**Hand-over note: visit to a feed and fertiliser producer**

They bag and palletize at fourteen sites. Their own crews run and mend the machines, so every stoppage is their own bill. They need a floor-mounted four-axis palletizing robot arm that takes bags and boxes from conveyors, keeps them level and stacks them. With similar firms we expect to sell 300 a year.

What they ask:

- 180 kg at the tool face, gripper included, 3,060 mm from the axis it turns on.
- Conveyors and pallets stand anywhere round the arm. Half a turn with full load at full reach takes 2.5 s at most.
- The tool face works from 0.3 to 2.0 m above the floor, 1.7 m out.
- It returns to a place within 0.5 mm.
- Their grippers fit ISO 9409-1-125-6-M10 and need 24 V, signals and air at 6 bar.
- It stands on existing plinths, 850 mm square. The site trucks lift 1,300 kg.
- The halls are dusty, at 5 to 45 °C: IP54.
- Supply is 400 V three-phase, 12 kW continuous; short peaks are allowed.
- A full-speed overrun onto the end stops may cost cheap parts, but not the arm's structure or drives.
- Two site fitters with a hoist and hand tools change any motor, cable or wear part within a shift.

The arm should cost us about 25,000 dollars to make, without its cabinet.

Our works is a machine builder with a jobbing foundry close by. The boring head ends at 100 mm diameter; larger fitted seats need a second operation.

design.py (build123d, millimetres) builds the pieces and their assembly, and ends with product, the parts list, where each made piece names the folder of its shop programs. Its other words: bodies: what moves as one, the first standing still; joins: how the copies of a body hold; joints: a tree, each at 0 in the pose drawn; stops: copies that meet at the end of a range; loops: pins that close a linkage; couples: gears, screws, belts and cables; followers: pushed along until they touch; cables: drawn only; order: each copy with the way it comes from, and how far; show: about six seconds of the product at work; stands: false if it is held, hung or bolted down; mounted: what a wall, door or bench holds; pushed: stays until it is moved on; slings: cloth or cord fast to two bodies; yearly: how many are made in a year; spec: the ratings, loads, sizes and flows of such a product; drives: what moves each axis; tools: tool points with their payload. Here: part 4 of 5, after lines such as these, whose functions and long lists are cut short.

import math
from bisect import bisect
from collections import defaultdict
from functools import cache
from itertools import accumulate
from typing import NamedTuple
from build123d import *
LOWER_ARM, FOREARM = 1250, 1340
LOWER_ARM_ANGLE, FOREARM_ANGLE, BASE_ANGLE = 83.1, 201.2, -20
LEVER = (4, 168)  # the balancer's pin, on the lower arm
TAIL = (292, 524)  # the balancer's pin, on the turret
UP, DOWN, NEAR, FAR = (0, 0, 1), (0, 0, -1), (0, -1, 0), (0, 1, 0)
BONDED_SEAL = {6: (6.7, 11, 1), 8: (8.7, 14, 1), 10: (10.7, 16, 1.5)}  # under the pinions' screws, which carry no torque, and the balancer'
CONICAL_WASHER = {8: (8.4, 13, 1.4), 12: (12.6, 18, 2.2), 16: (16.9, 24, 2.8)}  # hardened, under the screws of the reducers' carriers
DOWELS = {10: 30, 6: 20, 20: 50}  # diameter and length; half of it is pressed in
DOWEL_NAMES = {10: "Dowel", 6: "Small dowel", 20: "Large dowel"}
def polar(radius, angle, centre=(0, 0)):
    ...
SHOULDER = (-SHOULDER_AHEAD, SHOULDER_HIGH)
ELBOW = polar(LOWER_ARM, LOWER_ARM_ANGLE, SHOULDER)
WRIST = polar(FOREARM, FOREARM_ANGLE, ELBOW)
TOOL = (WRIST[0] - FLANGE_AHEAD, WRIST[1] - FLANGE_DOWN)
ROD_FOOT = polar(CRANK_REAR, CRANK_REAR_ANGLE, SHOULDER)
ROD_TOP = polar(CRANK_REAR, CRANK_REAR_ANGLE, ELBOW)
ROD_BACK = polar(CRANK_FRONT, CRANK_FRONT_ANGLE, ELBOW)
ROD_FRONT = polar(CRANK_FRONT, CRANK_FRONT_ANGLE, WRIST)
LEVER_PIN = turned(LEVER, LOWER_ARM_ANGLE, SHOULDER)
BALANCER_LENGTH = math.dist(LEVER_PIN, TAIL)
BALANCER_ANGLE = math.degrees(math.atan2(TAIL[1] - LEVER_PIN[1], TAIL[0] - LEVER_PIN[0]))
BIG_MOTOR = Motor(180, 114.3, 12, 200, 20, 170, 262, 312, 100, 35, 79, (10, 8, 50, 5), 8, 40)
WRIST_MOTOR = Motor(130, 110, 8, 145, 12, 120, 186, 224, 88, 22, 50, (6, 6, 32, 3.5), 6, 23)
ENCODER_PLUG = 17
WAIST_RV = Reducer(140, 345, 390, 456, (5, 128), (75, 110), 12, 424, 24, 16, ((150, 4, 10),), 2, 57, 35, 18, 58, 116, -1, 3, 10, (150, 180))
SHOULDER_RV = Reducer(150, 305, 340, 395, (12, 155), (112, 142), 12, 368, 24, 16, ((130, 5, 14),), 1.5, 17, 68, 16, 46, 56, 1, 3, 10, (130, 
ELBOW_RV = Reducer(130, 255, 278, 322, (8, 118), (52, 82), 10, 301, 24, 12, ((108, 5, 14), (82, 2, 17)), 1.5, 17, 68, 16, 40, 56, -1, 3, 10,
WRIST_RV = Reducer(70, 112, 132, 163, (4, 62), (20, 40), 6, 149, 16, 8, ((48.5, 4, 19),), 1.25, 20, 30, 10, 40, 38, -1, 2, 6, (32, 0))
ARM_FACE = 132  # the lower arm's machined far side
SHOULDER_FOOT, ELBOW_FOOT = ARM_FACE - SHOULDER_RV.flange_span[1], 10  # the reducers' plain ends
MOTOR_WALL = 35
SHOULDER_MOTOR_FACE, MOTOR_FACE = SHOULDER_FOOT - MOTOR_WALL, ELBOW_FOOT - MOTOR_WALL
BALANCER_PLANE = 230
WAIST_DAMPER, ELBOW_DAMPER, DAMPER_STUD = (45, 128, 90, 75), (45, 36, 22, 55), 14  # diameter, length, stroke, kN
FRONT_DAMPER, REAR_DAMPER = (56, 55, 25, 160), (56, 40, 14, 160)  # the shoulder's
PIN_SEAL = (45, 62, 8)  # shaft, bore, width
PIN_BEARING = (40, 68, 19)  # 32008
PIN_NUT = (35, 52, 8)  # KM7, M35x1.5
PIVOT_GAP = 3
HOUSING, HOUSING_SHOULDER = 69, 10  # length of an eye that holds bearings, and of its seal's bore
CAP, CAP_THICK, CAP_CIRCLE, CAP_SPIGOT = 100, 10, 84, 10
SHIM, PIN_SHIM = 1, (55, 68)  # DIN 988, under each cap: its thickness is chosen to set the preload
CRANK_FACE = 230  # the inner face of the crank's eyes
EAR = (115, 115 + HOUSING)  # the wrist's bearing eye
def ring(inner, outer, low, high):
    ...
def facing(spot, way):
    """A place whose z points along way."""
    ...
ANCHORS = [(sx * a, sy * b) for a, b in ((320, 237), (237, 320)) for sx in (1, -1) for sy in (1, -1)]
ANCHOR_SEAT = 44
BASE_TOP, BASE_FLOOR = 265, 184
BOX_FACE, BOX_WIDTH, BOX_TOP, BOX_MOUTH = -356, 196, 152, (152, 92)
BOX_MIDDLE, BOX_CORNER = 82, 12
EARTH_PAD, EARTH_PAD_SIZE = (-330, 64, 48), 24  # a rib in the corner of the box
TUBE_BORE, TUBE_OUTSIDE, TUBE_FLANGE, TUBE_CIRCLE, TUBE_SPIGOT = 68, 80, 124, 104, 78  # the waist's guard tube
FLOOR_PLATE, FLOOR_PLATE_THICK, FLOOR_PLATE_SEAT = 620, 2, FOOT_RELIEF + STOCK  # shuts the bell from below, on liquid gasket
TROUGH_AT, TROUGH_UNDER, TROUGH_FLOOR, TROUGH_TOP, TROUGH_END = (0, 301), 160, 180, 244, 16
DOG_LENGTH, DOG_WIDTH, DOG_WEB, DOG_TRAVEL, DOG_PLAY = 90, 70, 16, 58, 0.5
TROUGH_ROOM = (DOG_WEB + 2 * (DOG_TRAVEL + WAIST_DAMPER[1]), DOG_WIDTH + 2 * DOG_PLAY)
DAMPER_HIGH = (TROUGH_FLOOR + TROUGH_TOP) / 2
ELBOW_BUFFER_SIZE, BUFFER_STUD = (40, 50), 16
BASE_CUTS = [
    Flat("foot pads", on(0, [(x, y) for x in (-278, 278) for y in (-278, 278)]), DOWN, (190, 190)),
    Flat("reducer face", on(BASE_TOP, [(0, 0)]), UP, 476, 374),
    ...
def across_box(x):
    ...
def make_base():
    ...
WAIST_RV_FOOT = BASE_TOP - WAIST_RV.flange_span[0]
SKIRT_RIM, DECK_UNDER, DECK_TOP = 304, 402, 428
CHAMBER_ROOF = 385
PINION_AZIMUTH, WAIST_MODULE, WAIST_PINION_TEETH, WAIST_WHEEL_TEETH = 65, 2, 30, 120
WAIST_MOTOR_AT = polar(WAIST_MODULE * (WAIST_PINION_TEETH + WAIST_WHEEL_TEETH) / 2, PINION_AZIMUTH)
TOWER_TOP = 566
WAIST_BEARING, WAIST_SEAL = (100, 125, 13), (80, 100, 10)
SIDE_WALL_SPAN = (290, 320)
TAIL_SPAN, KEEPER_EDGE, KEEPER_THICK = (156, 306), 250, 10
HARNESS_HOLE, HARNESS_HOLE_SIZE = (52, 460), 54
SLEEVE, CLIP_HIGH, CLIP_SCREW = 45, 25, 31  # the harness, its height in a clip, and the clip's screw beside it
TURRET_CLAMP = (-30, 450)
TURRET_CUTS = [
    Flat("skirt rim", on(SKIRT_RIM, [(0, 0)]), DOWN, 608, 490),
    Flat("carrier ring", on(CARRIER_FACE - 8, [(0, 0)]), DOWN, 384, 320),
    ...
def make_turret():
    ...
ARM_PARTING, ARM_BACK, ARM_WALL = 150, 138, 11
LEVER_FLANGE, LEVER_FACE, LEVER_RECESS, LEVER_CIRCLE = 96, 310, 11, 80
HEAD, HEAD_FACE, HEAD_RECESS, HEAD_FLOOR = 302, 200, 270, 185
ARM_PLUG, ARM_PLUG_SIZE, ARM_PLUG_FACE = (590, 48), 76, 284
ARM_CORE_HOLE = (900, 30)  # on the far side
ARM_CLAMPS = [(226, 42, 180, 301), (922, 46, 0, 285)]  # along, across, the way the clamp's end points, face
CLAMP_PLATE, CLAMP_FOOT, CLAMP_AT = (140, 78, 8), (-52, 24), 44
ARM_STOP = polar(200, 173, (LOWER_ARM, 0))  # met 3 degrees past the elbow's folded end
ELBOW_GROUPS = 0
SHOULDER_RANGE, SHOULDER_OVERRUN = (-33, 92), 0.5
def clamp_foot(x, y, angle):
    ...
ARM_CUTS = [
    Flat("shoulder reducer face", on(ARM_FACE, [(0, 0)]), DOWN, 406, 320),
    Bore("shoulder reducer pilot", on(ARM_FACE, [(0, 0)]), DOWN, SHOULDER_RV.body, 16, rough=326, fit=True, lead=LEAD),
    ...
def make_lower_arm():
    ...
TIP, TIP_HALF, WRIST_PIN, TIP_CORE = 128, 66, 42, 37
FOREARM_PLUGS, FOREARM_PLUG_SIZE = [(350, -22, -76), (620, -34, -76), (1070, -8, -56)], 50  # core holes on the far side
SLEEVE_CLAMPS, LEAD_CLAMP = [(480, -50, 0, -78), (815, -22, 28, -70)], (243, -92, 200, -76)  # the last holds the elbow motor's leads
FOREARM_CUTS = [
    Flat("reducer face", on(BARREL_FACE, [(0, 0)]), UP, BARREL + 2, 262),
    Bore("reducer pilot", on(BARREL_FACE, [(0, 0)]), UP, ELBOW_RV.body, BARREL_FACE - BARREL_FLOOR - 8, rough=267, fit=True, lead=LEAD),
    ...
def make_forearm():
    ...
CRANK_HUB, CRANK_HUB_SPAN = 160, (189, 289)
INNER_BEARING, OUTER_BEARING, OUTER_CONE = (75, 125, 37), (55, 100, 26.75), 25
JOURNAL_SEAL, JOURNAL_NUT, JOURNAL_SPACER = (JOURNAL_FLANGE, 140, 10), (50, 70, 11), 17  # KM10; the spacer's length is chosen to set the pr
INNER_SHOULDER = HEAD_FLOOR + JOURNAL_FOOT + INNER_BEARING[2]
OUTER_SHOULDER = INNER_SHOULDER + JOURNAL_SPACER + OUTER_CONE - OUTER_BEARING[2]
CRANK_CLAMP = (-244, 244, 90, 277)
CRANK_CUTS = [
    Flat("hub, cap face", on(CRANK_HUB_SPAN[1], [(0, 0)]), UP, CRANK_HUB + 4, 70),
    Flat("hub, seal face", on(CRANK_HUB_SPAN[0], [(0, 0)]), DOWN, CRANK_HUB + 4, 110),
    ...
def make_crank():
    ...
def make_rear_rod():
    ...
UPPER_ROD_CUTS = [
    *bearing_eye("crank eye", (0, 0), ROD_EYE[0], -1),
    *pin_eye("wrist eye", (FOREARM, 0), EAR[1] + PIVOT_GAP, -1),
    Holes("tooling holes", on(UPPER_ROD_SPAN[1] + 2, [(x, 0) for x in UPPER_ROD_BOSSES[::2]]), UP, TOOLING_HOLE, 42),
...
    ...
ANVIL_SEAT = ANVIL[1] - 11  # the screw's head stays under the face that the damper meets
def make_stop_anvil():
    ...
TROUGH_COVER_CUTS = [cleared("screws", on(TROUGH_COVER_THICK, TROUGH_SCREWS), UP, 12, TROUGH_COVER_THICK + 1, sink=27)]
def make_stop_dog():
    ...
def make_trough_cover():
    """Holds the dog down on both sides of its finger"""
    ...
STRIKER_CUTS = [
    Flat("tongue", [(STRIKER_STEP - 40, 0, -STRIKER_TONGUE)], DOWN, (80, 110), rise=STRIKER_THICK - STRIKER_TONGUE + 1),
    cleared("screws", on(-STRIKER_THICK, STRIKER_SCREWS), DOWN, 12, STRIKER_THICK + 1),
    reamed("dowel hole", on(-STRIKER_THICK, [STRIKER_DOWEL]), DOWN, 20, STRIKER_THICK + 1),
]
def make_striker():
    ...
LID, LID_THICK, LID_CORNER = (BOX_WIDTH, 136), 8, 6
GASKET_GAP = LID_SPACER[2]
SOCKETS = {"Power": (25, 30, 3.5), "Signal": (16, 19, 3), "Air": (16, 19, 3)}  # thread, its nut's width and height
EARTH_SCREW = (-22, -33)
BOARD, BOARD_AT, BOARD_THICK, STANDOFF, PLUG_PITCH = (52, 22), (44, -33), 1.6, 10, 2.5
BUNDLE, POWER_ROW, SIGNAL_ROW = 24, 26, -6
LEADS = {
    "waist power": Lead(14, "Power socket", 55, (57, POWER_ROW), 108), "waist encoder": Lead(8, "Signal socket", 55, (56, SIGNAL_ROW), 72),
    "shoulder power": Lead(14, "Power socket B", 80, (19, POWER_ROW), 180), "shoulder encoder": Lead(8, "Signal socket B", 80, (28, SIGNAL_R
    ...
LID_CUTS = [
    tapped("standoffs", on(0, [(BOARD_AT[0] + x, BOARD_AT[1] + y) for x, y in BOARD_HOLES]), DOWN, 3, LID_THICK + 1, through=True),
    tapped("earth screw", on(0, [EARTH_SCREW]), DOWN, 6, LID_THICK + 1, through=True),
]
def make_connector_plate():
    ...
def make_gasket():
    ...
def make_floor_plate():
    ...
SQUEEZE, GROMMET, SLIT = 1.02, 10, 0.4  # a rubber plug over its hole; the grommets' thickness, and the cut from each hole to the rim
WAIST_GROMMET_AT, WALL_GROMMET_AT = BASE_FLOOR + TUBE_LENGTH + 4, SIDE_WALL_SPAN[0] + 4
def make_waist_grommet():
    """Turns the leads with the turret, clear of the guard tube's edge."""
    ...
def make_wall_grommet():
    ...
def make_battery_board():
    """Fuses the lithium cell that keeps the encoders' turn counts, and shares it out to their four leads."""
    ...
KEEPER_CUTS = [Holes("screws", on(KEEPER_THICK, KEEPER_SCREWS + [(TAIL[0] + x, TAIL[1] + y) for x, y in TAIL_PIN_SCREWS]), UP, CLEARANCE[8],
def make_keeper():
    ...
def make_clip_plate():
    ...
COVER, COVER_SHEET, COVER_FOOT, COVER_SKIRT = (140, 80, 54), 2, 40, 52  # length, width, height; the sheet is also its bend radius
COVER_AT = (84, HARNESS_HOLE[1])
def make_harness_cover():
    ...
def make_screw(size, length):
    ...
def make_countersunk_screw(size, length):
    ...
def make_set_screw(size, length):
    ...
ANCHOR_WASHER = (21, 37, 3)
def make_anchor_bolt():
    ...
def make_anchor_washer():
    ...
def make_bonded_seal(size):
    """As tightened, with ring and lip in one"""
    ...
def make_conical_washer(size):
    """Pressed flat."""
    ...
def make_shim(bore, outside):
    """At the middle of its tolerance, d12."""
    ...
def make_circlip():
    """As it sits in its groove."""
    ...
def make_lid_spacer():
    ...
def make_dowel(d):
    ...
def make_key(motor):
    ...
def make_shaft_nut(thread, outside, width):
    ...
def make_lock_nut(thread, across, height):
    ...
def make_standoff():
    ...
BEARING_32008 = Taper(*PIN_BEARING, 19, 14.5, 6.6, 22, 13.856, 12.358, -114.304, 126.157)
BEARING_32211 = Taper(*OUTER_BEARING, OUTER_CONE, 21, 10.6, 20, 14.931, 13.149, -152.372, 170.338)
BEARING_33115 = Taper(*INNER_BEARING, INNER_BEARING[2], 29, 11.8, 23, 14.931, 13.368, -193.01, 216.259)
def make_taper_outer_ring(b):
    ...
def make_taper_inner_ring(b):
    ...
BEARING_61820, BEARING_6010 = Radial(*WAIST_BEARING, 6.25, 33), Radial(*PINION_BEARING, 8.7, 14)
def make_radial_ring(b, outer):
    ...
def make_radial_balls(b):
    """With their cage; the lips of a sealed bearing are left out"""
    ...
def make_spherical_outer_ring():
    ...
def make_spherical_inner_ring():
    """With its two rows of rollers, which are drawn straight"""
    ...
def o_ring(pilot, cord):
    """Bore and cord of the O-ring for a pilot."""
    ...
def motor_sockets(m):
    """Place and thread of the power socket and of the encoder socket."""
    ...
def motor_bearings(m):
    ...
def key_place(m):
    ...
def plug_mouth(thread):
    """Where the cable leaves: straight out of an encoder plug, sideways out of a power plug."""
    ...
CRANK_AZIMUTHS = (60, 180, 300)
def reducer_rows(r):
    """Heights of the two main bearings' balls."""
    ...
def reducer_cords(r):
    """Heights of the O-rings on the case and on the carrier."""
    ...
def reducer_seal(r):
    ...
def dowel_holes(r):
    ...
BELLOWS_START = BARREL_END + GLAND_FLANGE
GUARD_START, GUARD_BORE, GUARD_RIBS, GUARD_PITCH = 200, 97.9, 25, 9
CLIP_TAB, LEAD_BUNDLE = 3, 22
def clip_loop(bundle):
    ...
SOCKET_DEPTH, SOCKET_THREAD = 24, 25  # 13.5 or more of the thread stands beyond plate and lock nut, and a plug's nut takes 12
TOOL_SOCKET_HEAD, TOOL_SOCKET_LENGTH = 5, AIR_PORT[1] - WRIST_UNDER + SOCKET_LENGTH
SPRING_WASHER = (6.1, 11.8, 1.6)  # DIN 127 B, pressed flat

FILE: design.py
@cache
def make_spring_washer():
    with BuildPart() as part:
        spin(ring(*SPRING_WASHER[:2], 0, SPRING_WASHER[2]))
        with Locations((SPRING_WASHER[1] / 2, 0)):
            Box(SPRING_WASHER[1], 0.6, 4, mode=Mode.SUBTRACT)
    return part.part


@cache
def make_ring_terminal():
    with BuildPart() as part:
        with BuildSketch():
            Circle(6)
            Rectangle(13, 4.8, align=(Align.MIN, Align.CENTER))
            Circle(3.2, mode=Mode.SUBTRACT)
        extrude(amount=1)
        with BuildSketch(Plane.YZ.offset(12)), Locations((0, 2.8)):
            Circle(2.8)
            Circle(1.8, mode=Mode.SUBTRACT)
        extrude(amount=7)
    return part.part


@cache
def make_grease_plug():
    return make_set_screw(10, 8)


# ---------------------------------------------------------------- where the pieces lie, in the order of assembly

PLACES, BODIES, JOINS, JOINTS, COUPLES = defaultdict(list), defaultdict(list, base=[]), [], [], []
SIDE = Location(Plane.XZ)


def link(origin, angle=0):
    return SIDE * Pos(*origin) * Rot(0, 0, angle)


def level(z, side=1):
    return Pos(0, 0, z) * Rot(90 - 90 * side, 0, 0)


BASE = Rot(0, 0, BASE_ANGLE)
TURRET = Location()
ARM, ARM_HEAD = link(SHOULDER, LOWER_ARM_ANGLE), link(ELBOW, LOWER_ARM_ANGLE)
FORE, CRANK, HAND = link(ELBOW, FOREARM_ANGLE), link(ELBOW), link(TOOL)
REAR_ROD, UPPER_ROD = link(ROD_FOOT, LOWER_ARM_ANGLE), link(ROD_BACK, FOREARM_ANGLE)
ANGLE_OF = {"rear rod": LOWER_ARM_ANGLE, "upper rod": FOREARM_ANGLE}
FLANGE = Pos(TOOL[0], 0, TOOL[1])
BALANCER = link(LEVER_PIN, BALANCER_ANGLE) * Pos(0, 0, BALANCER_PLANE)
RAM = BALANCER * Location(Plane.YZ)  # z runs along the balancer
LID_PLACE = BASE * Location(across_box(BOX_FACE - GASKET_GAP))
WAIST_MIDDLE = 90 + BASE_ANGLE  # the arm then points away from the stop
WAIST_GROMMET_PLACE, WALL_GROMMET_PLACE = level(WAIST_GROMMET_AT), link(HARNESS_HOLE) * level(WALL_GROMMET_AT)


def point(place, spot=(0, 0, 0)):
    return [round(v, 3) for v in (place * Pos(*spot)).position]


def way(place, along=UP):
    return [round(v, 6) for v in (place * Pos(*along)).position - place.position]


def fit(name, body, *places):
    """Adds copies of a piece to a body, and gives their names."""
    copies = [f"{name}-{len(PLACES[name]) + k + 1}" for k in range(len(places))]
    PLACES[name] += places
    BODIES[body] += copies
    return copies


def joined(copies, other, how="press"):
    """Bought seals, bushes and dowels are drawn at their nominal size, without the oversize that holds them"""
    JOINS.extend([copy, other, how] for copy in copies)
    return copies


def put(copies, place=TURRET, travel=0, along=UP):
    """A step of assembly: the copies come along an axis of place."""
    return {"put": copies, "from": way(place, along), "travel": travel} if travel else {"put": copies}


def group(name, steps, place, travel, along=UP):
    return [{"group": name, "steps": steps}, put([f"@{name}"], place, travel, along)]


def named(cuts, name):
    return next(cut for cut in cuts if cut.name == name)


def mouths(place, cuts, name, above=0):
    return [place * facing(spot, holes.way) * Pos(0, 0, above) for holes in cuts if holes.name == name for spot in holes.spots]


def screws(size, length, body, place, cuts, name, above=0, kind="Screw"):
    """Screws in the named holes. Their heads lie in the counterbores, or on what is above thick."""
    sunk_by = (named(cuts, name).head or (0, 0))[1]
    seats = mouths(place, cuts, name, above - sunk_by)
    return put(fit(f"{kind} M{size}x{length}", body, *seats), seats[0], length + sunk_by + 20)


def washered_screws(size, length, body, seats, sunk_by, washer, sizes):
    washers = fit(f"{washer} M{size}", body, *seats)
    heads = fit(f"Screw M{size}x{length}", body, *[seat * level(sizes[size][2]) for seat in seats])
    return [put(washers, seats[0], sunk_by + 20), put(heads, seats[0], length + sunk_by + 20)]


def carrier_screws(size, length, body, place, cuts, name):
    sunk_by = named(cuts, name).head[1]
    return washered_screws(size, length, body, mouths(place, cuts, name, -sunk_by), sunk_by, "Conical washer", CONICAL_WASHER)


def dowel(body, copy, place, cuts, name):
    d = named(cuts, name).d
    seats = mouths(place, cuts, name, -DOWELS[d] / 2)
    return put(joined(fit(DOWEL_NAMES[d], body, *seats), copy), seats[0], 40)


def cord(pilot, thickness, body, place):
    """An O-ring is stretched over its pilot into the groove, for which "opened" is the nearest word"""
    bore, thickness = o_ring(pilot, thickness)
    return {"put": fit(f"O-ring {bore:g}x{thickness}", body, place), "in_place": "opened"}


def seal(sizes, body, place, seat):
    return joined(fit("Shaft seal {}x{}x{}".format(*sizes), body, place), seat)


def taper(number, place, housing, shaft):
    """housing: a body; shaft: body and copy. The outer ring is a push fit, so that a cap can preload it."""
    return fit(f"Bearing {number} outer ring", housing, place) + joined(fit(f"Bearing {number} inner ring", shaft[0], place), shaft[1])


def radial(name, place, housing, shaft):
    """housing: a body; shaft: body and copy."""
    return fit(f"{name} outer ring", housing, place) + fit(f"{name} balls", shaft[0], place) + joined(fit(f"{name} inner ring", shaft[0], place), shaft[1])


def grease_plug(body, place, cuts, name):
    ports = mouths(place, cuts, name)
    return put(fit("Grease plug", body, *ports), ports[0], 30)


def hinge(name, on_body, moves, place, **more):
    JOINTS.append({"name": name, "type": "hinge", "on": on_body, "moves": moves, "at": point(place), "axis": way(place), **more})


def reducer(axis, r, case, carrier, turns):
    """case, carrier: body and place of each. turns: of a crank, for one of the axis."""
    name = f"{axis.capitalize()} reducer"
    parts = fit(f"{name} case", case[0], case[1]) + fit(f"{name} carrier", carrier[0], carrier[1])
    parts += fit(f"{name} main bearing", case[0], *[case[1] * Pos(0, 0, z) for z in reducer_rows(r)]) + fit(f"{name} seal", case[0], case[1] * reducer_seal(r))
    for k, azimuth in enumerate(CRANK_AZIMUTHS, 1):
        crank, place = f"{axis} crank {k}", carrier[1] * Pos(*polar(r.crank_radius, azimuth)) * Rot(0, 0, meshing(azimuth, r.sun_teeth, r.crank_teeth))
        parts += fit(f"{name} crank", crank, place)
        hinge(crank, carrier[0], crank, place)
        COUPLES.append({"follows": crank, "drive": axis, "ratio": turns, "between": [parts[-1], parts[0 if axis in ("shoulder", "elbow") else 1]], "unit": True})
    return parts


def reducer_dowels(axis, r, case, carrier):
    return [dowel(body, f"{axis.capitalize()} reducer {part}-1", place, [hole], hole.name) for (part, hole), (body, place) in zip(dowel_holes(r).items(), (case, carrier))]


def reducer_rings(r, case, carrier):
    return [cord(pilot, r.cord, body, place * Pos(0, 0, z)) for pilot, (body, place), z in zip((r.body, r.carrier), (case, carrier), reducer_cords(r))]


def case_screws(r, length, body, place):
    seats = [place * Pos(*spot) * level(r.flange_span[r.case_side < 0], -r.case_side) for spot in r.case_holes()]
    return put(fit(f"Screw M{r.case_screw}x{length}", body, *seats), seats[0], length + 20)


SOCKET_OF = {}


def motor(axis, size, pinion, name, body, place, turned_to, travel):
    """A motor with its pinion, built aside and put in. turned_to: the place of its rotor."""
    m, rotor = pinion.motor, f"{axis} rotor"
    parts = [copy for part in ("housing", "stator", "brake", "encoder") for copy in fit(f"{size} motor {part}", body, place)]
    parts += fit(f"{size} motor bearing", body, *[place * Pos(0, 0, z) for z in motor_bearings(m)]) + fit(f"{size} motor rotor", rotor, turned_to)
    key, seat = turned_to * key_place(m), turned_to * Pos(0, 0, pinion.seat)
    hinge(rotor, body, rotor, place)
    steps, gear = [put(parts), put(fit("Key {}x{}x{}".format(*m.key), rotor, key), key, 20)], fit(name, rotor, turned_to)
    if pinion.journal:
        bearing = radial("Bearing 6010", turned_to * level(pinion.journal[1]), body, (rotor, gear[0]))
        steps += group(name.lower(), [put(gear), put(bearing, place, 150, DOWN)], place, 100)
    else:
        steps.append(put(gear, place, 100))
    steps += washered_screws(m.end_screw, pinion.screw, rotor, [seat], pinion.teeth.high - pinion.seat, "Bonded seal", BONDED_SEAL)
    for kind, (socket, thread) in zip(("power", "encoder"), motor_sockets(m)):
        SOCKET_OF[axis, kind] = place * socket, thread
    return group(f"{axis} motor", steps, place, travel, DOWN)


def plugs(axis, body, travel=25):
    return [put(fit(f"Plug M{thread}", body, socket), socket, travel) for (owner, _), (socket, thread) in SOCKET_OF.items() if owner == axis]


def cap(name, seat, spigot, holes, body, place):
    steps = [put(fit(name, body, place)), cord(seat, CAP_CORD, body, place * Pos(0, 0, -spigot / 2))]
    return [*group(steps[0]["put"][0].lower(), steps, place, 40), screws(6, 16, body, place, holes, "screws", kind="Painted screw")]


def pivot_cap(body, place):
    return [put(fit("Shim {}x{}".format(*PIN_SHIM), body, place * level(-CAP_SPIGOT - SHIM)), place, 40), *cap("Pivot cap", PIN_BEARING[1], CAP_SPIGOT, CAP_CUTS, body, place)]


def rod_pivot(centre, face, side, holder, housing):
    """Builds a pin into a bearing eye. face: of the eye that will hold the pin; housing: body and copy."""
    place, pin_place = [link(centre, ANGLE_OF.get(body, 0)) * level(face, side) for body in (housing[0], holder)]
    pin = fit("Pivot pin", holder, pin_place)
    first, second, nut = place * level(PIN_SHOULDER), place * level(PIN_STACK, -1), place * level(PIN_STACK)
    return [
        put(seal(PIN_SEAL, housing[0], place * level(PIVOT_GAP + 1), housing[1]), place, 30, DOWN),
        put(pin, place, 90, DOWN),
        put(taper(32008, first, housing[0], (holder, pin[0])), place, 80),
        put(fit("Pivot spacer", holder, place * level(PIN_SHOULDER + PIN_BEARING[2])), place, 60),
        put(taper(32008, second, housing[0], (holder, pin[0])), place, 50),
        put(fit("Shaft nut M35", holder, nut), place, 30),
        *pivot_cap(housing[0], place * level(PIVOT_GAP + HOUSING)),
    ]


def buffers(size, body, place, cuts, name):
    return [put(fit("Buffer {}x{} stud".format(*size), body, seat) + fit("Buffer {}x{}".format(*size), body, seat), seat, 25) for seat in mouths(place, cuts, name)]


def damper_name(size):
    return "Crash damper {}x{}".format(*size)


def elbow_damper(body, place, cuts):
    seat = mouths(place, cuts, "damper stud")[0]
    return put(fit(damper_name(ELBOW_DAMPER), body, seat), seat, 25)


CLIPS = []


def clip(body, place, length=16, name="Harness clip"):
    CLIPS.append((body, place))
    screw = place * Pos(0, CLIP_SCREW, CLIP_TAB)
    return [put(fit(name, body, place), place, 30), put(fit(f"Screw M6x{length}", body, screw), screw, 30)]


def clip_plate(body, place, clamp, side=1, name="Harness clip"):
    x, y, angle, z = clamp
    plate = place * Pos(x, y) * Rot(0, 0, angle) * level(z, side)
    seats = [plate * Pos(*spot, CLAMP_PLATE[2]) for spot in clamp_foot(0, 0, 0)]
    return [put(fit("Clip plate", body, plate), plate, 30), put(fit("Screw M8x20", body, *seats), plate, 30), *clip(body, plate * Pos(CLAMP_AT, 0, CLAMP_PLATE[2]), 10, name)]

def base_steps():
    tube = BASE * level(BASE_FLOOR)
    case, carrier = ("base", BASE * level(WAIST_RV_FOOT)), ("turret", Rot(0, 0, PINION_AZIMUTH + 60) * level(WAIST_RV_FOOT))
    gear = Rot(0, 0, PINION_AZIMUTH + 60) * level(CENTRE_GEAR_FOOT)
    hinge("waist", "base", "turret", TURRET, range=[WAIST_MIDDLE - 180, WAIST_MIDDLE + 180])
    floor, trough = BASE * level(FLOOR_PLATE_SEAT - FLOOR_PLATE_THICK), BASE * Pos(*TROUGH_AT)
    dog, cover = trough * level(TROUGH_FLOOR), trough * level(TROUGH_TOP)
    JOINTS.append({"name": "stop dog", "type": "slide", "on": "base", "moves": "stop dog", "at": point(dog), "axis": way(BASE, (-1, 0, 0)), "range": [-DOG_TRAVEL, DOG_TRAVEL]})
    seats = [trough * facing((side * TROUGH_ROOM[0] / 2, 0, DAMPER_HIGH), (-side, 0, 0)) for side in (1, -1)]
    dog_steps = [
        *[{"put": fit(damper_name(WAIST_DAMPER), "base", seat), "path": [way(seat, (0, 0, DAMPER_STUD + 6)), [0, 0, 120]]} for seat in seats],
        put(fit("Stop dog", "stop dog", dog), BASE, 120),
        put(fit("Trough cover", "base", cover), BASE, 80),
        screws(12, 35, "base", cover, TROUGH_COVER_CUTS, "screws", kind="Countersunk screw"),
    ]
    hinge("centre gear", "turret", "centre gear", gear)
    COUPLES.append({"follows": "centre gear", "drive": "waist crank 1", "ratio": -WAIST_RV.crank_teeth / WAIST_RV.sun_teeth, "between": ["Centre gear-1", "Waist reducer crank-1"]})
    unit = reducer("waist", WAIST_RV, case, carrier, -WAIST_RV.pins)
    unit += radial("Waist reducer centre", gear, "turret", ("centre gear", "Centre gear-1"))
    # The centre gear takes its upper bearing first, and is then pressed into the reducer on the bench, over a tube that backs the inner ring through the carrier's hollow
    gear_steps = [put(fit("Centre gear", "centre gear", gear)), put(radial("Bearing 61820", level(CHAMBER_ROOF), "turret", ("centre gear", "Centre gear-1")), BASE, 60)]
    return [
        put(fit("Base", "base", BASE)),
        put(fit("Floor plate", "base", floor), BASE, 30, DOWN),
        screws(6, 12, "base", BASE, BASE_CUTS, "floor plate screws", FLOOR_PLATE_THICK),
        put(fit("Anchor washer", "base", *[BASE * Pos(*spot, ANCHOR_SEAT) for spot in ANCHORS]), BASE, 30),
        put(fit("Anchor bolt", "base", *[BASE * Pos(*spot, ANCHOR_SEAT + ANCHOR_WASHER[2]) for spot in ANCHORS]), BASE, 100),
        grease_plug("base", BASE, BASE_CUTS, "grease port"),
        *dog_steps,
        *group("guard tube", [put(fit("Guard tube", "base", tube)), cord(TUBE_SPIGOT, CAP_CORD, "base", tube * Pos(0, 0, -TUBE_PILOT / 2))], BASE, 120),
        screws(6, 16, "base", tube, TUBE_CUTS, "screws"),
        *group("waist reducer", [put(unit), *group("centre gear", gear_steps, BASE, 180), *reducer_dowels("waist", WAIST_RV, case, carrier), *reducer_rings(WAIST_RV, case, carrier)], BASE, 280),
        case_screws(WAIST_RV, 55, *case),
    ]


def turret_steps():
    striker, anvils = level(SKIRT_RIM), mouths(TURRET, TURRET_CUTS, "anvil screw")
    steps = [
        put(fit("Turret", "turret", TURRET)),
        put(seal(WAIST_SEAL, "turret", level(CHAMBER_ROOF + named(TURRET_CUTS, "guard tube seal").depth, -1), "Turret-1"), TURRET, 130, DOWN),
        grease_plug("turret", TURRET, TURRET_CUTS, "grease port"),
        dowel("turret", "Turret-1", TURRET, TURRET_CUTS, "striker dowel"),
        put(fit("Striker", "turret", striker), TURRET, 40, DOWN),
        screws(12, 50, "turret", striker, STRIKER_CUTS, "screws"),
        *[put(fit("Stop anvil", "turret", anvil), anvil, 25) for anvil in anvils],
        *[put(fit("Screw M8x30", "turret", anvil * level(ANVIL_SEAT)), anvil, 60) for anvil in anvils],
    ]
    return [*group("turret", steps, TURRET, 220), *carrier_screws(16, 120, "turret", TURRET, TURRET_CUTS, "carrier screws")]


def lower_arm_steps():
    case, carrier = ("lower arm", ARM * level(SHOULDER_FOOT)), ("turret", link(SHOULDER, 90) * level(SHOULDER_FOOT))
    hinge("shoulder", "turret", "lower arm", ARM, range=list(SHOULDER_RANGE), after={"elbow": -4})
    post, damper_seats = ARM * Pos(*ARM_STOP) * level(ARM_FACE, -1), mouths(ARM, ARM_CUTS, "damper stud")
    holes = [ARM * Pos(*ARM_PLUG, ARM_PLUG_FACE), ARM * Pos(*ARM_CORE_HOLE) * level(ARM_BACK, -1)]
    steps = [
        put(fit("Lower arm", "lower arm", ARM)),
        *group("shoulder reducer", [put(reducer("shoulder", SHOULDER_RV, case, carrier, SHOULDER_RV.pins)), *reducer_dowels("shoulder", SHOULDER_RV, case, carrier), *reducer_rings(SHOULDER_RV, case, carrier)], ARM, 60, DOWN),
        case_screws(SHOULDER_RV, 50, *case),
        *[put(fit(damper_name(size), "lower arm", seat), seat, 25) for size, seat in zip((FRONT_DAMPER, REAR_DAMPER), damper_seats)],
        put(fit("Stop post", "lower arm", post), ARM, 30, DOWN),
        put(fit("Screw M16x70", "lower arm", post * level(STOP_SEAT)), ARM, 110, DOWN),
        *[put(joined(fit(f"Blanking plug {ARM_PLUG_SIZE}", "lower arm", hole), "Lower arm-1"), hole, 30) for hole in holes],
        grease_plug("lower arm", ARM, ARM_CUTS, "shoulder grease port"),
        grease_plug("lower arm", ARM, ARM_CUTS, "elbow grease port"),
    ]
    face = level(-MOTOR_WALL)
    COUPLES.append({"follows": "shoulder rotor", "drive": "shoulder crank 1", "ratio": -SHOULDER_RV.crank_teeth / SHOULDER_RV.sun_teeth, "between": ["Shoulder pinion-1", "Shoulder reducer crank-1"]})
    return [
        *group("lower arm", steps, ARM, 400),
        *carrier_screws(16, 40, "turret", TURRET, TURRET_CUTS, "shoulder carrier screws"),
        put(seal((SHOULDER_PINION.sleeve, 72, 8), "turret", carrier[1] * face * level(10), "Turret-1"), ARM, 60, DOWN),
        *motor("shoulder", "Large", SHOULDER_PINION, "Shoulder pinion", "turret", link(SHOULDER, 270) * level(SHOULDER_MOTOR_FACE), carrier[1] * face, 220),
        screws(12, 35, "turret", TURRET, TURRET_CUTS, "shoulder motor screws", BIG_MOTOR.flange),
    ]


def forearm_steps():
    case, carrier = ("forearm", FORE * level(ELBOW_FOOT)), ("lower arm", ARM_HEAD * Rot(0, 0, ELBOW_GROUPS) * level(ELBOW_FOOT))
    hinge("elbow", "lower arm", "forearm", FORE, range=[-97, 33], after={"shoulder": 55})
    holes = [FORE * facing(spot, DOWN) for spot in FOREARM_PLUGS]
    steps = [
        put(fit("Forearm", "forearm", FORE)),
        *group("elbow reducer", [put(reducer("elbow", ELBOW_RV, case, carrier, ELBOW_RV.pins)), *reducer_dowels("elbow", ELBOW_RV, case, carrier), *reducer_rings(ELBOW_RV, case, carrier)], FORE, 130),
        case_screws(ELBOW_RV, 50, *case),
        put(seal((ARM_PINION.sleeve, 72, 8), "forearm", FORE * level(MOTOR_FACE + 10), "Forearm-1"), FORE, 80, DOWN),
        put(joined(fit(f"Blanking plug {FOREARM_PLUG_SIZE}", "forearm", *holes), "Forearm-1"), holes[0], 30),
        *buffers(ELBOW_BUFFER_SIZE, "forearm", FORE, FOREARM_CUTS, "elbow buffer"),
        elbow_damper("forearm", FORE, FOREARM_CUTS),
        grease_plug("forearm", FORE, FOREARM_CUTS, "grease port"),
    ]
    COUPLES.append({"follows": "elbow rotor", "drive": "elbow", "ratio": -RATIOS["elbow"], "between": ["Arm pinion-1", "Elbow reducer crank-1"], "planet": True})
    return [
        *group("forearm", steps, FORE, 560, DOWN),
        *carrier_screws(12, 50, "lower arm", ARM, ARM_CUTS, "elbow carrier screws"),
        *motor("elbow", "Large", ARM_PINION, "Arm pinion", "forearm", FORE * level(MOTOR_FACE), carrier[1] * level(-MOTOR_WALL), 240),
        screws(12, 35, "forearm", FORE, FOREARM_CUTS, "elbow motor screws", BIG_MOTOR.flange),
    ]


def wrist_steps():
    pivot, drive = link(WRIST), FLANGE * level(WRIST_RV_FOOT, -1)
    case, carrier = ("wrist", drive), ("flange", drive * Rot(0, 0, -TOOL_GROUPS))
    hinge("wrist pivot", "forearm", "wrist", pivot)
    hinge("flange", "wrist", "flange", FLANGE, range=[-360, 360])
    COUPLES.append({"follows": "flange rotor", "drive": "flange", "ratio": -RATIOS["flange"], "between": ["Wrist pinion-1", "Flange reducer crank-1"], "planet": True})
    face, air = level(WRIST_RV_FOOT - WRIST_FLOOR), mouths(HAND, WRIST_CUTS, "air port")[0]
    socket = mouths(HAND, WRIST_CUTS, "tool socket")[0]
    SOCKET_OF["tool", "signal"] = socket * level(TOOL_SOCKET_HEAD), ENCODER_PLUG
    steps = [
        put(fit("Wrist housing", "wrist", HAND)),
        *rod_pivot(ROD_FRONT, EAR[1] + PIVOT_GAP, -1, "upper rod", ("wrist", "Wrist housing-1")),
        *group("flange reducer", [put(reducer("flange", WRIST_RV, case, carrier, WRIST_RV.pins)), *reducer_dowels("flange", WRIST_RV, case, carrier), *reducer_rings(WRIST_RV, case, carrier)], drive, 50),
        case_screws(WRIST_RV, 35, *case),
        put(seal((WRIST_PINION.sleeve, 52, 7), "wrist", drive * face * level(11), "Wrist housing-1"), FLANGE, 360),
        put(fit("Air fitting", "wrist", air), air, 200),
        put(fit("Tool socket", "wrist", socket), socket, 200),
        *motor("flange", "Small", WRIST_PINION, "Wrist pinion", "wrist", drive * face * Rot(0, 0, WRIST_MOTOR_TURN), carrier[1] * face, 480),
        screws(8, 25, "wrist", HAND, WRIST_CUTS, "wrist motor screws", WRIST_MOTOR.flange),
        put(fit("Tool flange", "flange", FLANGE), FLANGE, 30, DOWN),
        *carrier_screws(8, 30, "flange", FLANGE, TOOL_CUTS, "carrier screws"),
        grease_plug("wrist", HAND, WRIST_CUTS, "grease port"),
        grease_plug("flange", FLANGE, TOOL_CUTS, "grease port"),
    ]
    steps = [*group("wrist", steps, HAND, 200, (-1, 0, 0)), put(fit("Wrist pin", "forearm", pivot), pivot, 260)]
    set_screw = FORE * facing((FOREARM, WRIST_PIN_GROOVE[0] / 2 + 45, 0), Y_UP)
    steps.append(put(fit("Set screw M10x45", "forearm", set_screw), set_screw, 70))
    for side in (pivot, pivot * level(0, -1)):
        steps += [
            put(fit("Wrist sleeve", "forearm", side * level(TIP_HALF)), side, 70),
            put(seal(WRIST_SEAL, "wrist", side * level(FORK_FACES[0] + 2), "Wrist housing-1"), side, 70),
            put(taper(32008, side * level(WRIST_PIN_HALF, -1), "wrist", ("forearm", "Wrist pin-1")), side, 50),
            *pivot_cap("wrist", side * level(FORK_FACES[1])),
        ]
    return steps


def linkage_steps():
    hinge("crank", "lower arm", "crank", CRANK)
    hinge("rear rod", "turret", "rear rod", REAR_ROD)
    hinge("upper rod", "crank", "upper rod", UPPER_ROD)
    rear, upper = ("rear rod", "Rear rod-1"), ("upper rod", "Upper rod-1")
    journal, shaft = ARM_HEAD * level(HEAD_FLOOR), ("lower arm", "Crank journal-1")
    crank_steps = [
        put(fit("Crank", "crank", CRANK)),
        put(taper(33115, CRANK * level(INNER_SHOULDER, -1), "crank", shaft), SIDE, 200, DOWN),
        put(seal(JOURNAL_SEAL, "crank", CRANK * level(CRANK_HUB_SPAN[0] + 1), "Crank-1"), SIDE, 150, DOWN),
        elbow_damper("crank", CRANK, CRANK_CUTS),
    ]
    return [
        dowel("turret", "Turret-1", TURRET, TURRET_CUTS, "bracket dowels"),
        put(fit("Rod bracket", "turret", SIDE), TURRET, 60),
        screws(12, 40, "turret", SIDE, BRACKET_CUTS, "screw holes"),
        *group("rear rod", [put(fit("Rear rod", "rear rod", REAR_ROD)), *rod_pivot(ROD_FOOT, BRACKET_FACE, 1, "turret", rear), *rod_pivot(ROD_TOP, CRANK_FACE, -1, "crank", rear)], SIDE, 250),
        screws(8, 30, "turret", SIDE, BRACKET_CUTS, "eye, pin screws", kind="Painted screw"),
        *group("upper rod", [put(fit("Upper rod", "upper rod", UPPER_ROD)), *rod_pivot(ROD_BACK, CRANK_FACE, -1, "crank", upper)], SIDE, 250),
        screws(8, 30, "upper rod", UPPER_ROD, UPPER_ROD_CUTS, "wrist eye, pin screws", kind="Painted screw"),
        put(fit("Crank journal", "lower arm", journal), SIDE, 160),
        screws(10, 25, "lower arm", journal, JOURNAL_CUTS, "screws"),
        *group("crank", crank_steps, SIDE, 260),
        put(fit("Journal spacer", "lower arm", journal * level(JOURNAL_SEAT)), SIDE, 100),
        put(taper(32211, CRANK * level(OUTER_SHOULDER), "crank", shaft), SIDE, 80),
        put(fit("Shaft nut M50", "lower arm", journal * level(JOURNAL_STACK)), SIDE, 60),
        *cap("Crank cap", OUTER_BEARING[1], CRANK_CAP_SPIGOT, CRANK_CAP_CUTS, "crank", CRANK * level(CRANK_HUB_SPAN[1])),
        *[screws(8, 30, "crank", CRANK, CRANK_CUTS, f"{eye} eye, pin screws", kind="Painted screw") for eye in ("rear", "front")],
    ]


def balancer_steps():
    """The balancer is fitted and taken out empty, and charged in place through its valve."""
    barrel, ram = "balancer barrel", "balancer rod"
    head, gland, rod = RAM * level(BARREL_START), RAM * level(BARREL_END, -1), RAM * level(BALANCER_LENGTH - EYE_FOOT, -1)
    far_eye, ports, bellows = BALANCER * Pos(BALANCER_LENGTH, 0) * Rot(0, 0, 180), mouths(head, HEAD_CUTS, "gas ports"), RAM * level(BELLOWS_START)
    hinge("balancer", "lower arm", barrel, BALANCER)
    JOINTS.append({"name": "balancer stroke", "type": "slide", "on": barrel, "moves": ram, "at": point(gland), "axis": way(RAM), "range": [-178, 4]})

    def plug_seal(plug):
        """The back-up ring is opened at its joint to go into the groove."""
        flank = cord_groove(BARREL_BORE, PLUG_GROOVE, BARREL_CORD, BACKUP_RING)[0][1]
        return [{"put": fit("Back-up ring", barrel, plug * level(flank)), "in_place": "opened"}, cord(BARREL_BORE, BARREL_CORD, barrel, plug * level(PLUG_GROOVE))]

    def eye(body, place, fork, pin):
        """fork: the body whose pin carries the bearing's inner ring and both sleeves, with a light drive fit."""
        copy = fit("Balancer eye", body, place)
        bearing = joined(fit("Bearing 22210 outer ring", body, place), copy[0]) + joined(fit("Bearing 22210 inner ring", fork, place), pin)
        steps = [put(copy), put(bearing, place, 60), grease_plug(body, place, EYE_CUTS, "grease port")]
        for side in (place, place * level(0, -1)):
            steps += [
                put(fit("Circlip 90", body, side * level(EYE_BEARING[2] / 2)), side, 30),
                put(seal(EYE_SEAL, body, side * level(EYE_WIDTH / 2 - 1, -1), copy[0]), side, 30),
                put(joined(fit("Eye sleeve", fork, side * level(EYE_BEARING[2] / 2)), pin), side, 30),
            ]
        return steps

    rod_steps = [
        put(fit("Balancer gland", barrel, gland)),
        *plug_seal(gland),
        {"put": joined(fit("Rod seal", barrel, *[gland * level(z) for z in GLAND_SEALS]), "Balancer gland-1"), "in_place": "opened"},  # folded to go into their grooves
        put(joined(fit("Rod wiper", barrel, gland * level(ROD_WIPER[2] - GLAND_FLANGE, -1)), "Balancer gland-1"), gland, 30, DOWN),
        put(joined(fit("Bush", barrel, gland * level(GLAND_SEAT)), "Balancer gland-1"), gland, 60),
        put(fit("Balancer rod", ram, rod), gland, 400),
        put(fit("Balancer piston", ram, rod * level(ROD_LENGTH)), gland, 50),
        {"put": fit("Guide band", ram, rod * level(ROD_LENGTH + (PISTON_LENGTH - GUIDE_BAND[1]) / 2)), "in_place": "wound"},
    ]
    steps = [
        put(fit("Balancer barrel", barrel, head)),
        put(joined(fit("Barrel guard", barrel, RAM * level(GUARD_START)), "Balancer barrel-1"), RAM, 280),
        *group("balancer head", [put(fit("Balancer head", barrel, head)), *plug_seal(head)], RAM, 70, DOWN),
        *group("balancer rod", rod_steps, RAM, 120),
        put(joined(fit("Bellows cuff", barrel, bellows), "Balancer barrel-1") + joined(fit("Bellows", ram, bellows), "Balancer rod-1"), RAM, 320),
        put(joined(fit("Band clamp 102", barrel, RAM * Rot(0, 0, 180) * level(BELLOWS_START - 14)), "Bellows cuff-1", "clamp"), RAM, 320),
        put(joined(fit("Band clamp 47", ram, rod * level(3)), "Bellows-1", "clamp"), RAM, 60),
        put(fit("Shim {}x{}".format(*HEAD_SHIM), barrel, RAM * level(EYE_FOOT)), RAM, 40, DOWN),
        *group("barrel eye", eye(barrel, BALANCER, "lower arm", "Lever pin-1"), RAM, 50, DOWN),
        *group("rod eye", eye(ram, far_eye, "turret", "Tail pin-1"), RAM, 50),
        put(fit("Bonded seal M10", barrel, *ports), ports[0], 30),
        *[put(fit(name, barrel, port * level(BONDED_SEAL[10][2])), port, 30) for name, port in zip(("Gauge", "Burst plug", "Fill valve"), ports)],
    ]
    lever, keeper = ARM * Pos(*LEVER, LEVER_FACE), SIDE * level(TAIL_SPAN[1])
    return [
        {"group": "balancer", "steps": steps},
        put(["@balancer"], TURRET, 900, (-1, 0, 0)) | {"turn": {"at": point(far_eye), "axis": list(NEAR), "angle": round(-BALANCER_ANGLE)}},
        put(fit("Lever pin", "lower arm", lever), SIDE, 160),
        screws(6, 16, "lower arm", lever, LEVER_PIN_CUTS, "screws", kind="Painted screw"),
        put(fit("Tail pin", "turret", keeper * Pos(*TAIL)), SIDE, 190),
        put(fit("Keeper", "turret", keeper), SIDE, 30),
        screws(8, 25, "turret", keeper, KEEPER_CUTS, "screws", kind="Countersunk screw"),
    ]


def earth_point(place):
    """On a spot that is masked from the paint."""
    stack = [("Earth terminal", 0), ("Spring washer", 1), ("Screw M6x10", 1 + SPRING_WASHER[2])]
    return [put(fit(name, "base", place * level(z)), place, 50) for name, z in stack]

def harness_steps():
    waist = Pos(*WAIST_MOTOR_AT, TOWER_TOP)
    rotor = waist * Rot(0, 0, PINION_AZIMUTH + 60 + meshing(-60, WAIST_WHEEL_TEETH, WAIST_PINION_TEETH)) * level(0, -1)
    COUPLES.append({"follows": "waist rotor", "drive": "centre gear", "ratio": WAIST_WHEEL_TEETH / WAIST_PINION_TEETH, "between": ["Waist pinion-1", "Centre gear-1"]})
    wall, inside = SIDE * level(SIDE_WALL_SPAN[1]), LID_PLACE * level(0, -1)
    wrist_clip = HAND * Pos(WRIST_CLIP[0], WRIST_CLIP[1] - CLIP_SCREW) * Rot(0, 0, 180) * level(-WRIST_RADIUS, -1)
    posts, lid_screws = mouths(LID_PLACE, LID_CUTS, "standoffs"), mouths(BASE, BASE_CUTS, "lid screws")
    lid = [put(fit("Connector plate", "base", LID_PLACE))]
    battery = mouths(BASE, BASE_CUTS, "battery port")[0]
    for lead in LEADS.values():
        place = LID_PLACE * Pos(*lead.in_plate)
        lid += [put(fit(lead.socket, "base", place), inside, 50), put(fit(f"Lock nut M{lead.thread}", "base", place * level(LID_THICK)), LID_PLACE, 30)]
    lid += [
        *earth_point(LID_PLACE * Pos(*EARTH_SCREW) * Rot(0, 0, 180) * level(0, -1)),
        put(fit("Standoff", "base", *posts), inside, 50),
        put(fit("Battery board", "base", LID_PLACE * Pos(*BOARD_AT) * level(-STANDOFF, -1)), inside, 50),
        screws(3, 6, "base", LID_PLACE, LID_CUTS, "standoffs", STANDOFF + BOARD_THICK),
    ]
    return [
        *motor("waist", "Large", WAIST_PINION, "Waist pinion", "turret", waist * Rot(0, 0, PINION_AZIMUTH + 90) * level(0, -1), rotor, 260),
        screws(12, 35, "turret", TURRET, TURRET_CUTS, "waist motor screws", BIG_MOTOR.flange),
        *plugs("waist", "turret"), *plugs("shoulder", "turret"), *plugs("elbow", "forearm"), *plugs("tool", "wrist", 220), *plugs("flange", "wrist"),
        put(joined(fit("Waist grommet", "turret", WAIST_GROMMET_PLACE), "Turret-1"), TURRET, 30),
        put(joined(fit("Wall grommet", "turret", WALL_GROMMET_PLACE), "Turret-1"), SIDE, 50),
        *clip("turret", wall * Pos(*TURRET_CLAMP)),
        *[step for clamp in ARM_CLAMPS for step in clip_plate("lower arm", ARM, clamp)],
        *clip_plate("crank", CRANK, CRANK_CLAMP),
        *[step for clamp in SLEEVE_CLAMPS for step in clip_plate("forearm", FORE, clamp, -1)],
        *clip("wrist", wrist_clip),
        *clip_plate("forearm", FORE, LEAD_CLAMP, -1, "Lead clip"),
        put(fit("Harness cover", "turret", wall * Pos(*COVER_AT)), SIDE, 80),
        screws(6, 16, "turret", TURRET, TURRET_CUTS, "harness cover screws", COVER_SHEET),
        put(fit("Battery holder", "base", battery), battery, 40),
        *earth_point(BASE * Location(across_box(EARTH_PAD[0])) * Pos(-EARTH_PAD[1], EARTH_PAD[2] - BOX_MIDDLE) * Rot(0, 0, 90)),
        put(fit("Gasket", "base", LID_PLACE * level(-GASKET_GAP)), LID_PLACE, 30),
        put(fit("Lid spacer", "base", *lid_screws), LID_PLACE, 30),
        *group("connector plate", lid, LID_PLACE, 70),
        screws(6, 20, "base", BASE, BASE_CUTS, "lid screws", GASKET_GAP + LID_THICK),
    ]


def first_stage(r):
    return r.crank_teeth / r.sun_teeth * r.pins


RATIOS = {"waist": first_stage(WAIST_RV) * WAIST_WHEEL_TEETH / WAIST_PINION_TEETH, "shoulder": first_stage(SHOULDER_RV), "elbow": first_stage(ELBOW_RV) + 1, "flange": first_stage(WRIST_RV) + 1}
ORDER = base_steps() + turret_steps() + lower_arm_steps() + forearm_steps() + wrist_steps() + linkage_steps() + balancer_steps() + harness_steps()


# ---------------------------------------------------------------- harness


def through(body, *spots):
    return [[body, list(spot)] for spot in spots]


def passing(body, place, spot=(0, 0, 0), along=UP):
    return [[body, point(place, spot), way(place, along)]]


def in_clip(number, forward):
    return passing(*CLIPS[number], (0, 0, CLIP_HIGH), (forward, 0, 0))


def into_plug(axis, kind, body):
    socket, thread = SOCKET_OF[axis, kind]
    return passing(body, socket * plug_mouth(thread), along=DOWN)


def cable(d, points, finish="black rubber"):
    return {"d": d, "finish": finish, "through": points}


def through_plate(body, place, spot, heights, along=UP):
    return [p for z in heights for p in passing(body, place, (*spot, z), along)]


def bent(place, radius, angle, toward):
    """The place at the end of a bend that leaves along z and curves toward an azimuth."""
    return place * Rot(0, 0, toward) * Pos(radius, 0) * Rot(0, angle, 0) * Pos(-radius, 0) * Rot(0, 0, -toward)


# The leads lie in a loose loop on the bell's floor before they rise. Nothing grips them between their sockets and the waist grommet, 1.4 m apart, and they are laid
# untwisted at the middle of the waist's range: they twist 130 degrees a metre at most. The loop also lets the connector plate come 200 out of its box
LOOP_START, LOOP_RISE = (-275, 0, 62), 88
LOOP_BENDS = [(80, 65, 90), *[(185, 49.25, 270)] * 4, *[(75, 51.5, 270)] * 3, *[(LOOP_RISE, 45, 0)] * 2]
LOOP = list(accumulate(LOOP_BENDS, lambda place, bend: bent(place, *bend), initial=BASE * Location(Plane(LOOP_START, x_dir=UP, z_dir=(1, 0, 0)))))[1:]


def riser(name, onward=None, finish="black rubber"):
    """From a socket in the base round the loop and up the guard tube; then onward, or into the sleeve."""
    lead = LEADS[name]
    in_loop = point(LOOP[-1].inverse(), (*polar(BUNDLE, lead.waist_azimuth + WAIST_MIDDLE), LOOP_START[2] + LOOP_RISE))[:2]
    points = through_plate("base", LID_PLACE, lead.in_plate, (-SOCKET_DEPTH, -SOCKET_DEPTH - 25), DOWN) + [p for place in LOOP for p in passing("base", place, (*in_loop, 0))]
    points += through_plate("turret", WAIST_GROMMET_PLACE, lead.in_waist, (0, GROMMET))
    return cable(lead.d, points + (onward or to_sleeve(*lead.in_wall)), finish)


def to_sleeve(dx, dz):
    """Over the deck and through the side wall, into the sleeve's end under the cover."""
    x, z = HARNESS_HOLE[0] + dx, HARNESS_HOLE[1] + dz
    over_deck = through("turret", (10 + dx, -80, 500 + dz)) + passing("turret", TURRET, (x - 22, -185, z - 2), NEAR)
    return over_deck + through_plate("turret", WALL_GROMMET_PLACE, (dx, dz), (0, GROMMET)) + passing("turret", TURRET, (0, -345 - dx, 450 + dz), (-1, 0, 0))


def from_branch(aside, *spots):
    """The elbow motor's leads leave the sleeve past the forearm's first clip, where it no longer moves, and run back through a clip of their own."""
    back = [point(FORE, (x, y + aside, z)) for x, y, z in ((632, -52, -150), (590, -62, -208), (480, -78, -190), (380, -88, -130), (290, -84, -110))]
    held = passing("forearm", CLIPS[7][1] * Pos(0, aside), clip_loop(LEAD_BUNDLE), (1, 0, 0))
    return passing("forearm", FORE * Pos(0, aside), ELBOW_BRANCH, (1, 0, 0)) + through("forearm", *back) + held + through("forearm", *[point(FORE, spot) for spot in spots])


def from_sleeve(dy, dz):
    return passing("wrist", SLEEVE_END, (0, dy, dz), (1, 0, 0))


SLEEVE_END = CLIPS[6][1] * Pos(25, 0, CLIP_HIGH)
ELBOW_BRANCH = (570, -50, -111)
# From the crank's clip the sleeve arches over to the end of the elbow motor and runs on to the forearm's first clip, 1510 in all: with bends of three diameters,
# and round barrel and motor
SLEEVE_WAY = [
    *passing("turret", TURRET, (0, -345, 450), (-1, 0, 0)), *in_clip(0, -1), *through("turret", (-117, -352, 434), (-172, -360, 400), (-226, -365, 384), (-286, -365, 407), (-328, -362, 468)),
    *through("lower arm", (-342, -356, 580), (-330, -350, 720)), *in_clip(1, -1), *through("lower arm", (-290, -324, 1150), (-262, -318, 1400)), *in_clip(2, 1), *through("lower arm", (-186, -324, 1750)),
    *through("crank", (-148, -335, 1850), (-190, -335, 1956), (-265, -328, 2008), (-346, -318, 2066)), *in_clip(3, 1), *through("crank", (-379, -281, 2317), (-338, -210, 2362), (-280, -112, 2368), (-230, 5, 2354)),
    *through("forearm", (-214, 140, 2322), (-223, 262, 2264), (-244, 336, 2162), (-258, 347, 2070), (-280, 323, 1996), (-330, 266, 1930), (-415, 192, 1879), (-530, 133, 1841)),
    *in_clip(4, 1), *through("forearm", *[point(FORE, spot) for spot in (ELBOW_BRANCH, (690, -52, -108))]), *in_clip(5, 1),
    *through("forearm", (-1056, 112, 1478)), *through("wrist", (-1120, 127, 1410), (-1215, 148, 1373), (-1315, 158, 1385), (-1420, 152, 1409)), *in_clip(6, 1), *passing("wrist", SLEEVE_END, along=(1, 0, 0)),
]


if __name__ == "__main__":
    assembly = Compound(children=[
        *[place * make_base() for place in PLACES["Base"]],  # Base
        *[place * make_turret() for place in PLACES["Turret"]],  # Turret
        *[place * make_lower_arm() for place in PLACES["Lower arm"]],  # Lower arm
        *[place * make_forearm() for place in PLACES["Forearm"]],  # Forearm
        *[place * make_crank() for place in PLACES["Crank"]],  # Crank
        *[place * make_rear_rod() for place in PLACES["Rear rod"]],  # Rear rod
        *[place * make_upper_rod() for place in PLACES["Upper rod"]],  # Upper rod
        *[place * make_rod_bracket() for place in PLACES["Rod bracket"]],  # Rod bracket
        *[place * make_wrist_housing() for place in PLACES["Wrist housing"]],  # Wrist housing
        *[place * make_pivot_pin() for place in PLACES["Pivot pin"]],  # Pivot pin
        *[place * make_pivot_spacer() for place in PLACES["Pivot spacer"]],  # Pivot spacer
        *[place * make_pivot_cap() for place in PLACES["Pivot cap"]],  # Pivot cap
        *[place * make_crank_journal() for place in PLACES["Crank journal"]],  # Crank journal
        *[place * make_journal_spacer() for place in PLACES["Journal spacer"]],  # Journal spacer
        *[place * make_crank_cap() for place in PLACES["Crank cap"]],  # Crank cap
        *[place * make_wrist_pin() for place in PLACES["Wrist pin"]],  # Wrist pin
        *[place * make_wrist_sleeve() for place in PLACES["Wrist sleeve"]],  # Wrist sleeve
        *[place * make_tool_flange() for place in PLACES["Tool flange"]],  # Tool flange
        *[place * make_guard_tube() for place in PLACES["Guard tube"]],  # Guard tube
        *[place * make_waist_pinion() for place in PLACES["Waist pinion"]],  # Waist pinion
        *[place * make_arm_pinion() for place in PLACES["Arm pinion"]],  # Arm pinion
        *[place * make_shoulder_pinion() for place in PLACES["Shoulder pinion"]],  # Shoulder pinion
        *[place * make_wrist_pinion() for place in PLACES["Wrist pinion"]],  # Wrist pinion
        *[place * make_centre_gear() for place in PLACES["Centre gear"]],  # Centre gear
        *[place * make_balancer_barrel() for place in PLACES["Balancer barrel"]],  # Balancer barrel
        *[place * make_balancer_head() for place in PLACES["Balancer head"]],  # Balancer head
        *[place * make_balancer_gland() for place in PLACES["Balancer gland"]],  # Balancer gland
        *[place * make_balancer_rod() for place in PLACES["Balancer rod"]],  # Balancer rod
        *[place * make_balancer_piston() for place in PLACES["Balancer piston"]],  # Balancer piston
        *[place * make_balancer_eye() for place in PLACES["Balancer eye"]],  # Balancer eye
        *[place * make_eye_sleeve() for place in PLACES["Eye sleeve"]],  # Eye sleeve
        *[place * make_lever_pin() for place in PLACES["Lever pin"]],  # Lever pin
        *[place * make_tail_pin() for place in PLACES["Tail pin"]],  # Tail pin
        *[place * make_stop_post() for place in PLACES["Stop post"]],  # Stop post
        *[place * make_stop_anvil() for place in PLACES["Stop anvil"]],  # Stop anvil
        *[place * make_striker() for place in PLACES["Striker"]],  # Striker
        *[place * make_stop_dog() for place in PLACES["Stop dog"]],  # Stop dog
        *[place * make_trough_cover() for place in PLACES["Trough cover"]],  # Trough cover
        *[place * make_floor_plate() for place in PLACES["Floor plate"]],  # Floor plate
        *[place * make_connector_plate() for place in PLACES["Connector plate"]],  # Connector plate
        *[place * make_gasket() for place in PLACES["Gasket"]],  # Gasket
        *[place * make_waist_grommet() for place in PLACES["Waist grommet"]],  # Waist grommet
        *[place * make_wall_grommet() for place in PLACES["Wall grommet"]],  # Wall grommet
        *[place * make_battery_board() for place in PLACES["Battery board"]],  # Battery board
        *[place * make_keeper() for place in PLACES["Keeper"]],  # Keeper
        *[place * make_clip_plate() for place in PLACES["Clip plate"]],  # Clip plate
        *[place * make_harness_cover() for place in PLACES["Harness cover"]],  # Harness cover
        *[place * make_screw(3, 6) for place in PLACES["Screw M3x6"]],  # Screw M3x6
        *[place * make_screw(6, 10) for place in PLACES["Screw M6x10"]],  # Screw M6x10
        *[place * make_screw(6, 12) for place in PLACES["Screw M6x12"]],  # Screw M6x12
        *[place * make_screw(6, 16) for place in PLACES["Painted screw M6x16"]],  # Painted screw M6x16
        *[place * make_screw(6, 16) for place in PLACES["Screw M6x16"]],  # Screw M6x16
        *[place * make_screw(6, 20) for place in PLACES["Screw M6x20"]],  # Screw M6x20
        *[place * make_screw(6, 35) for place in PLACES["Screw M6x35"]],  # Screw M6x35
        *[place * make_screw(6, 50) for place in PLACES["Screw M6x50"]],  # Screw M6x50
        *[place * make_screw(8, 20) for place in PLACES["Screw M8x20"]],  # Screw M8x20
        *[place * make_screw(8, 25) for place in PLACES["Screw M8x25"]],  # Screw M8x25
        *[place * make_screw(8, 30) for place in PLACES["Painted screw M8x30"]],  # Painted screw M8x30
        *[place * make_screw(8, 30) for place in PLACES["Screw M8x30"]],  # Screw M8x30
        *[place * make_screw(8, 100) for place in PLACES["Screw M8x100"]],  # Screw M8x100
        *[place * make_screw(10, 25) for place in PLACES["Screw M10x25"]],  # Screw M10x25
        *[place * make_screw(10, 50) for place in PLACES["Screw M10x50"]],  # Screw M10x50
        *[place * make_screw(12, 35) for place in PLACES["Screw M12x35"]],  # Screw M12x35
        *[place * make_screw(12, 40) for place in PLACES["Screw M12x40"]],  # Screw M12x40
        *[place * make_screw(12, 50) for place in PLACES["Screw M12x50"]],  # Screw M12x50
        *[place * make_screw(12, 55) for place in PLACES["Screw M12x55"]],  # Screw M12x55
        *[place * make_screw(16, 40) for place in PLACES["Screw M16x40"]],  # Screw M16x40
        *[place * make_screw(16, 70) for place in PLACES["Screw M16x70"]],  # Screw M16x70
        *[place * make_screw(16, 120) for place in PLACES["Screw M16x120"]],  # Screw M16x120
        *[place * make_countersunk_screw(8, 25) for place in PLACES["Countersunk screw M8x25"]],  # Countersunk screw M8x25
        *[place * make_countersunk_screw(12, 35) for place in PLACES["Countersunk screw M12x35"]],  # Countersunk screw M12x35
        *[place * make_set_screw(10, 45) for place in PLACES["Set screw M10x45"]],  # Set screw M10x45
        *[place * make_anchor_bolt() for place in PLACES["Anchor bolt"]],  # Anchor bolt
        *[place * make_anchor_washer() for place in PLACES["Anchor washer"]],  # Anchor washer
        *[place * make_bonded_seal(6) for place in PLACES["Bonded seal M6"]],  # Bonded seal M6
        *[place * make_bonded_seal(8) for place in PLACES["Bonded seal M8"]],  # Bonded seal M8
        *[place * make_bonded_seal(10) for place in PLACES["Bonded seal M10"]],  # Bonded seal M10
        *[place * make_conical_washer(8) for place in PLACES["Conical washer M8"]],  # Conical washer M8
        *[place * make_conical_washer(12) for place in PLACES["Conical washer M12"]],  # Conical washer M12
        *[place * make_conical_washer(16) for place in PLACES["Conical washer M16"]],  # Conical washer M16
        *[place * make_shim(*HEAD_SHIM) for place in PLACES["Shim 25x45"]],  # Shim 25x45
        *[place * make_shim(*PIN_SHIM) for place in PLACES["Shim 55x68"]],  # Shim 55x68
        *[place * make_circlip() for place in PLACES["Circlip 90"]],  # Circlip 90
        *[place * make_lid_spacer() for place in PLACES["Lid spacer"]],  # Lid spacer
        *[place * make_dowel(10) for place in PLACES["Dowel"]],  # Dowel
        *[place * make_dowel(6) for place in PLACES["Small dowel"]],  # Small dowel
        *[place * make_dowel(20) for place in PLACES["Large dowel"]],  # Large dowel
        *[place * make_key(WRIST_MOTOR) for place in PLACES["Key 6x6x32"]],  # Key 6x6x32
        *[place * make_key(BIG_MOTOR) for place in PLACES["Key 10x8x50"]],  # Key 10x8x50
        *[place * make_shaft_nut(*PIN_NUT) for place in PLACES["Shaft nut M35"]],  # Shaft nut M35
        *[place * make_shaft_nut(*JOURNAL_NUT) for place in PLACES["Shaft nut M50"]],  # Shaft nut M50
        *[place * make_lock_nut(*SOCKETS["Signal"]) for place in PLACES["Lock nut M16"]],  # Lock nut M16
        *[place * make_lock_nut(*SOCKETS["Power"]) for place in PLACES["Lock nut M25"]],  # Lock nut M25
        *[place * make_standoff() for place in PLACES["Standoff"]],  # Standoff
        *[place * make_taper_outer_ring(BEARING_32211) for place in PLACES["Bearing 32211 outer ring"]],  # Bearing 32211 outer ring
        *[place * make_taper_outer_ring(BEARING_33115) for place in PLACES["Bearing 33115 outer ring"]],  # Bearing 33115 outer ring
        *[place * make_taper_outer_ring(BEARING_32008) for place in PLACES["Bearing 32008 outer ring"]],  # Bearing 32008 outer ring
        *[place * make_taper_inner_ring(BEARING_32211) for place in PLACES["Bearing 32211 inner ring"]],  # Bearing 32211 inner ring
        *[place * make_taper_inner_ring(BEARING_33115) for place in PLACES["Bearing 33115 inner ring"]],  # Bearing 33115 inner ring
        *[place * make_taper_inner_ring(BEARING_32008) for place in PLACES["Bearing 32008 inner ring"]],  # Bearing 32008 inner ring
        *[place * make_spherical_outer_ring() for place in PLACES["Bearing 22210 outer ring"]],  # Bearing 22210 outer ring
        *[place * make_spherical_inner_ring() for place in PLACES["Bearing 22210 inner ring"]],  # Bearing 22210 inner ring
        *[place * make_radial_ring(BEARING_61820, False) for place in PLACES["Waist reducer centre inner ring"]],  # Waist reducer centre inner ring
        *[place * make_radial_ring(BEARING_61820, True) for place in PLACES["Waist reducer centre outer ring"]],  # Waist reducer centre outer ring
        *[place * make_radial_ring(BEARING_6010, False) for place in PLACES["Bearing 6010 inner ring"]],  # Bearing 6010 inner ring
        *[place * make_radial_ring(BEARING_6010, True) for place in PLACES["Bearing 6010 outer ring"]],  # Bearing 6010 outer ring
        *[place * make_radial_ring(BEARING_61820, False) for place in PLACES["Bearing 61820 inner ring"]],  # Bearing 61820 inner ring
        *[place * make_radial_ring(BEARING_61820, True) for place in PLACES["Bearing 61820 outer ring"]],  # Bearing 61820 outer ring
        *[place * make_radial_balls(BEARING_61820) for place in PLACES["Waist reducer centre balls"]],  # Waist reducer centre balls
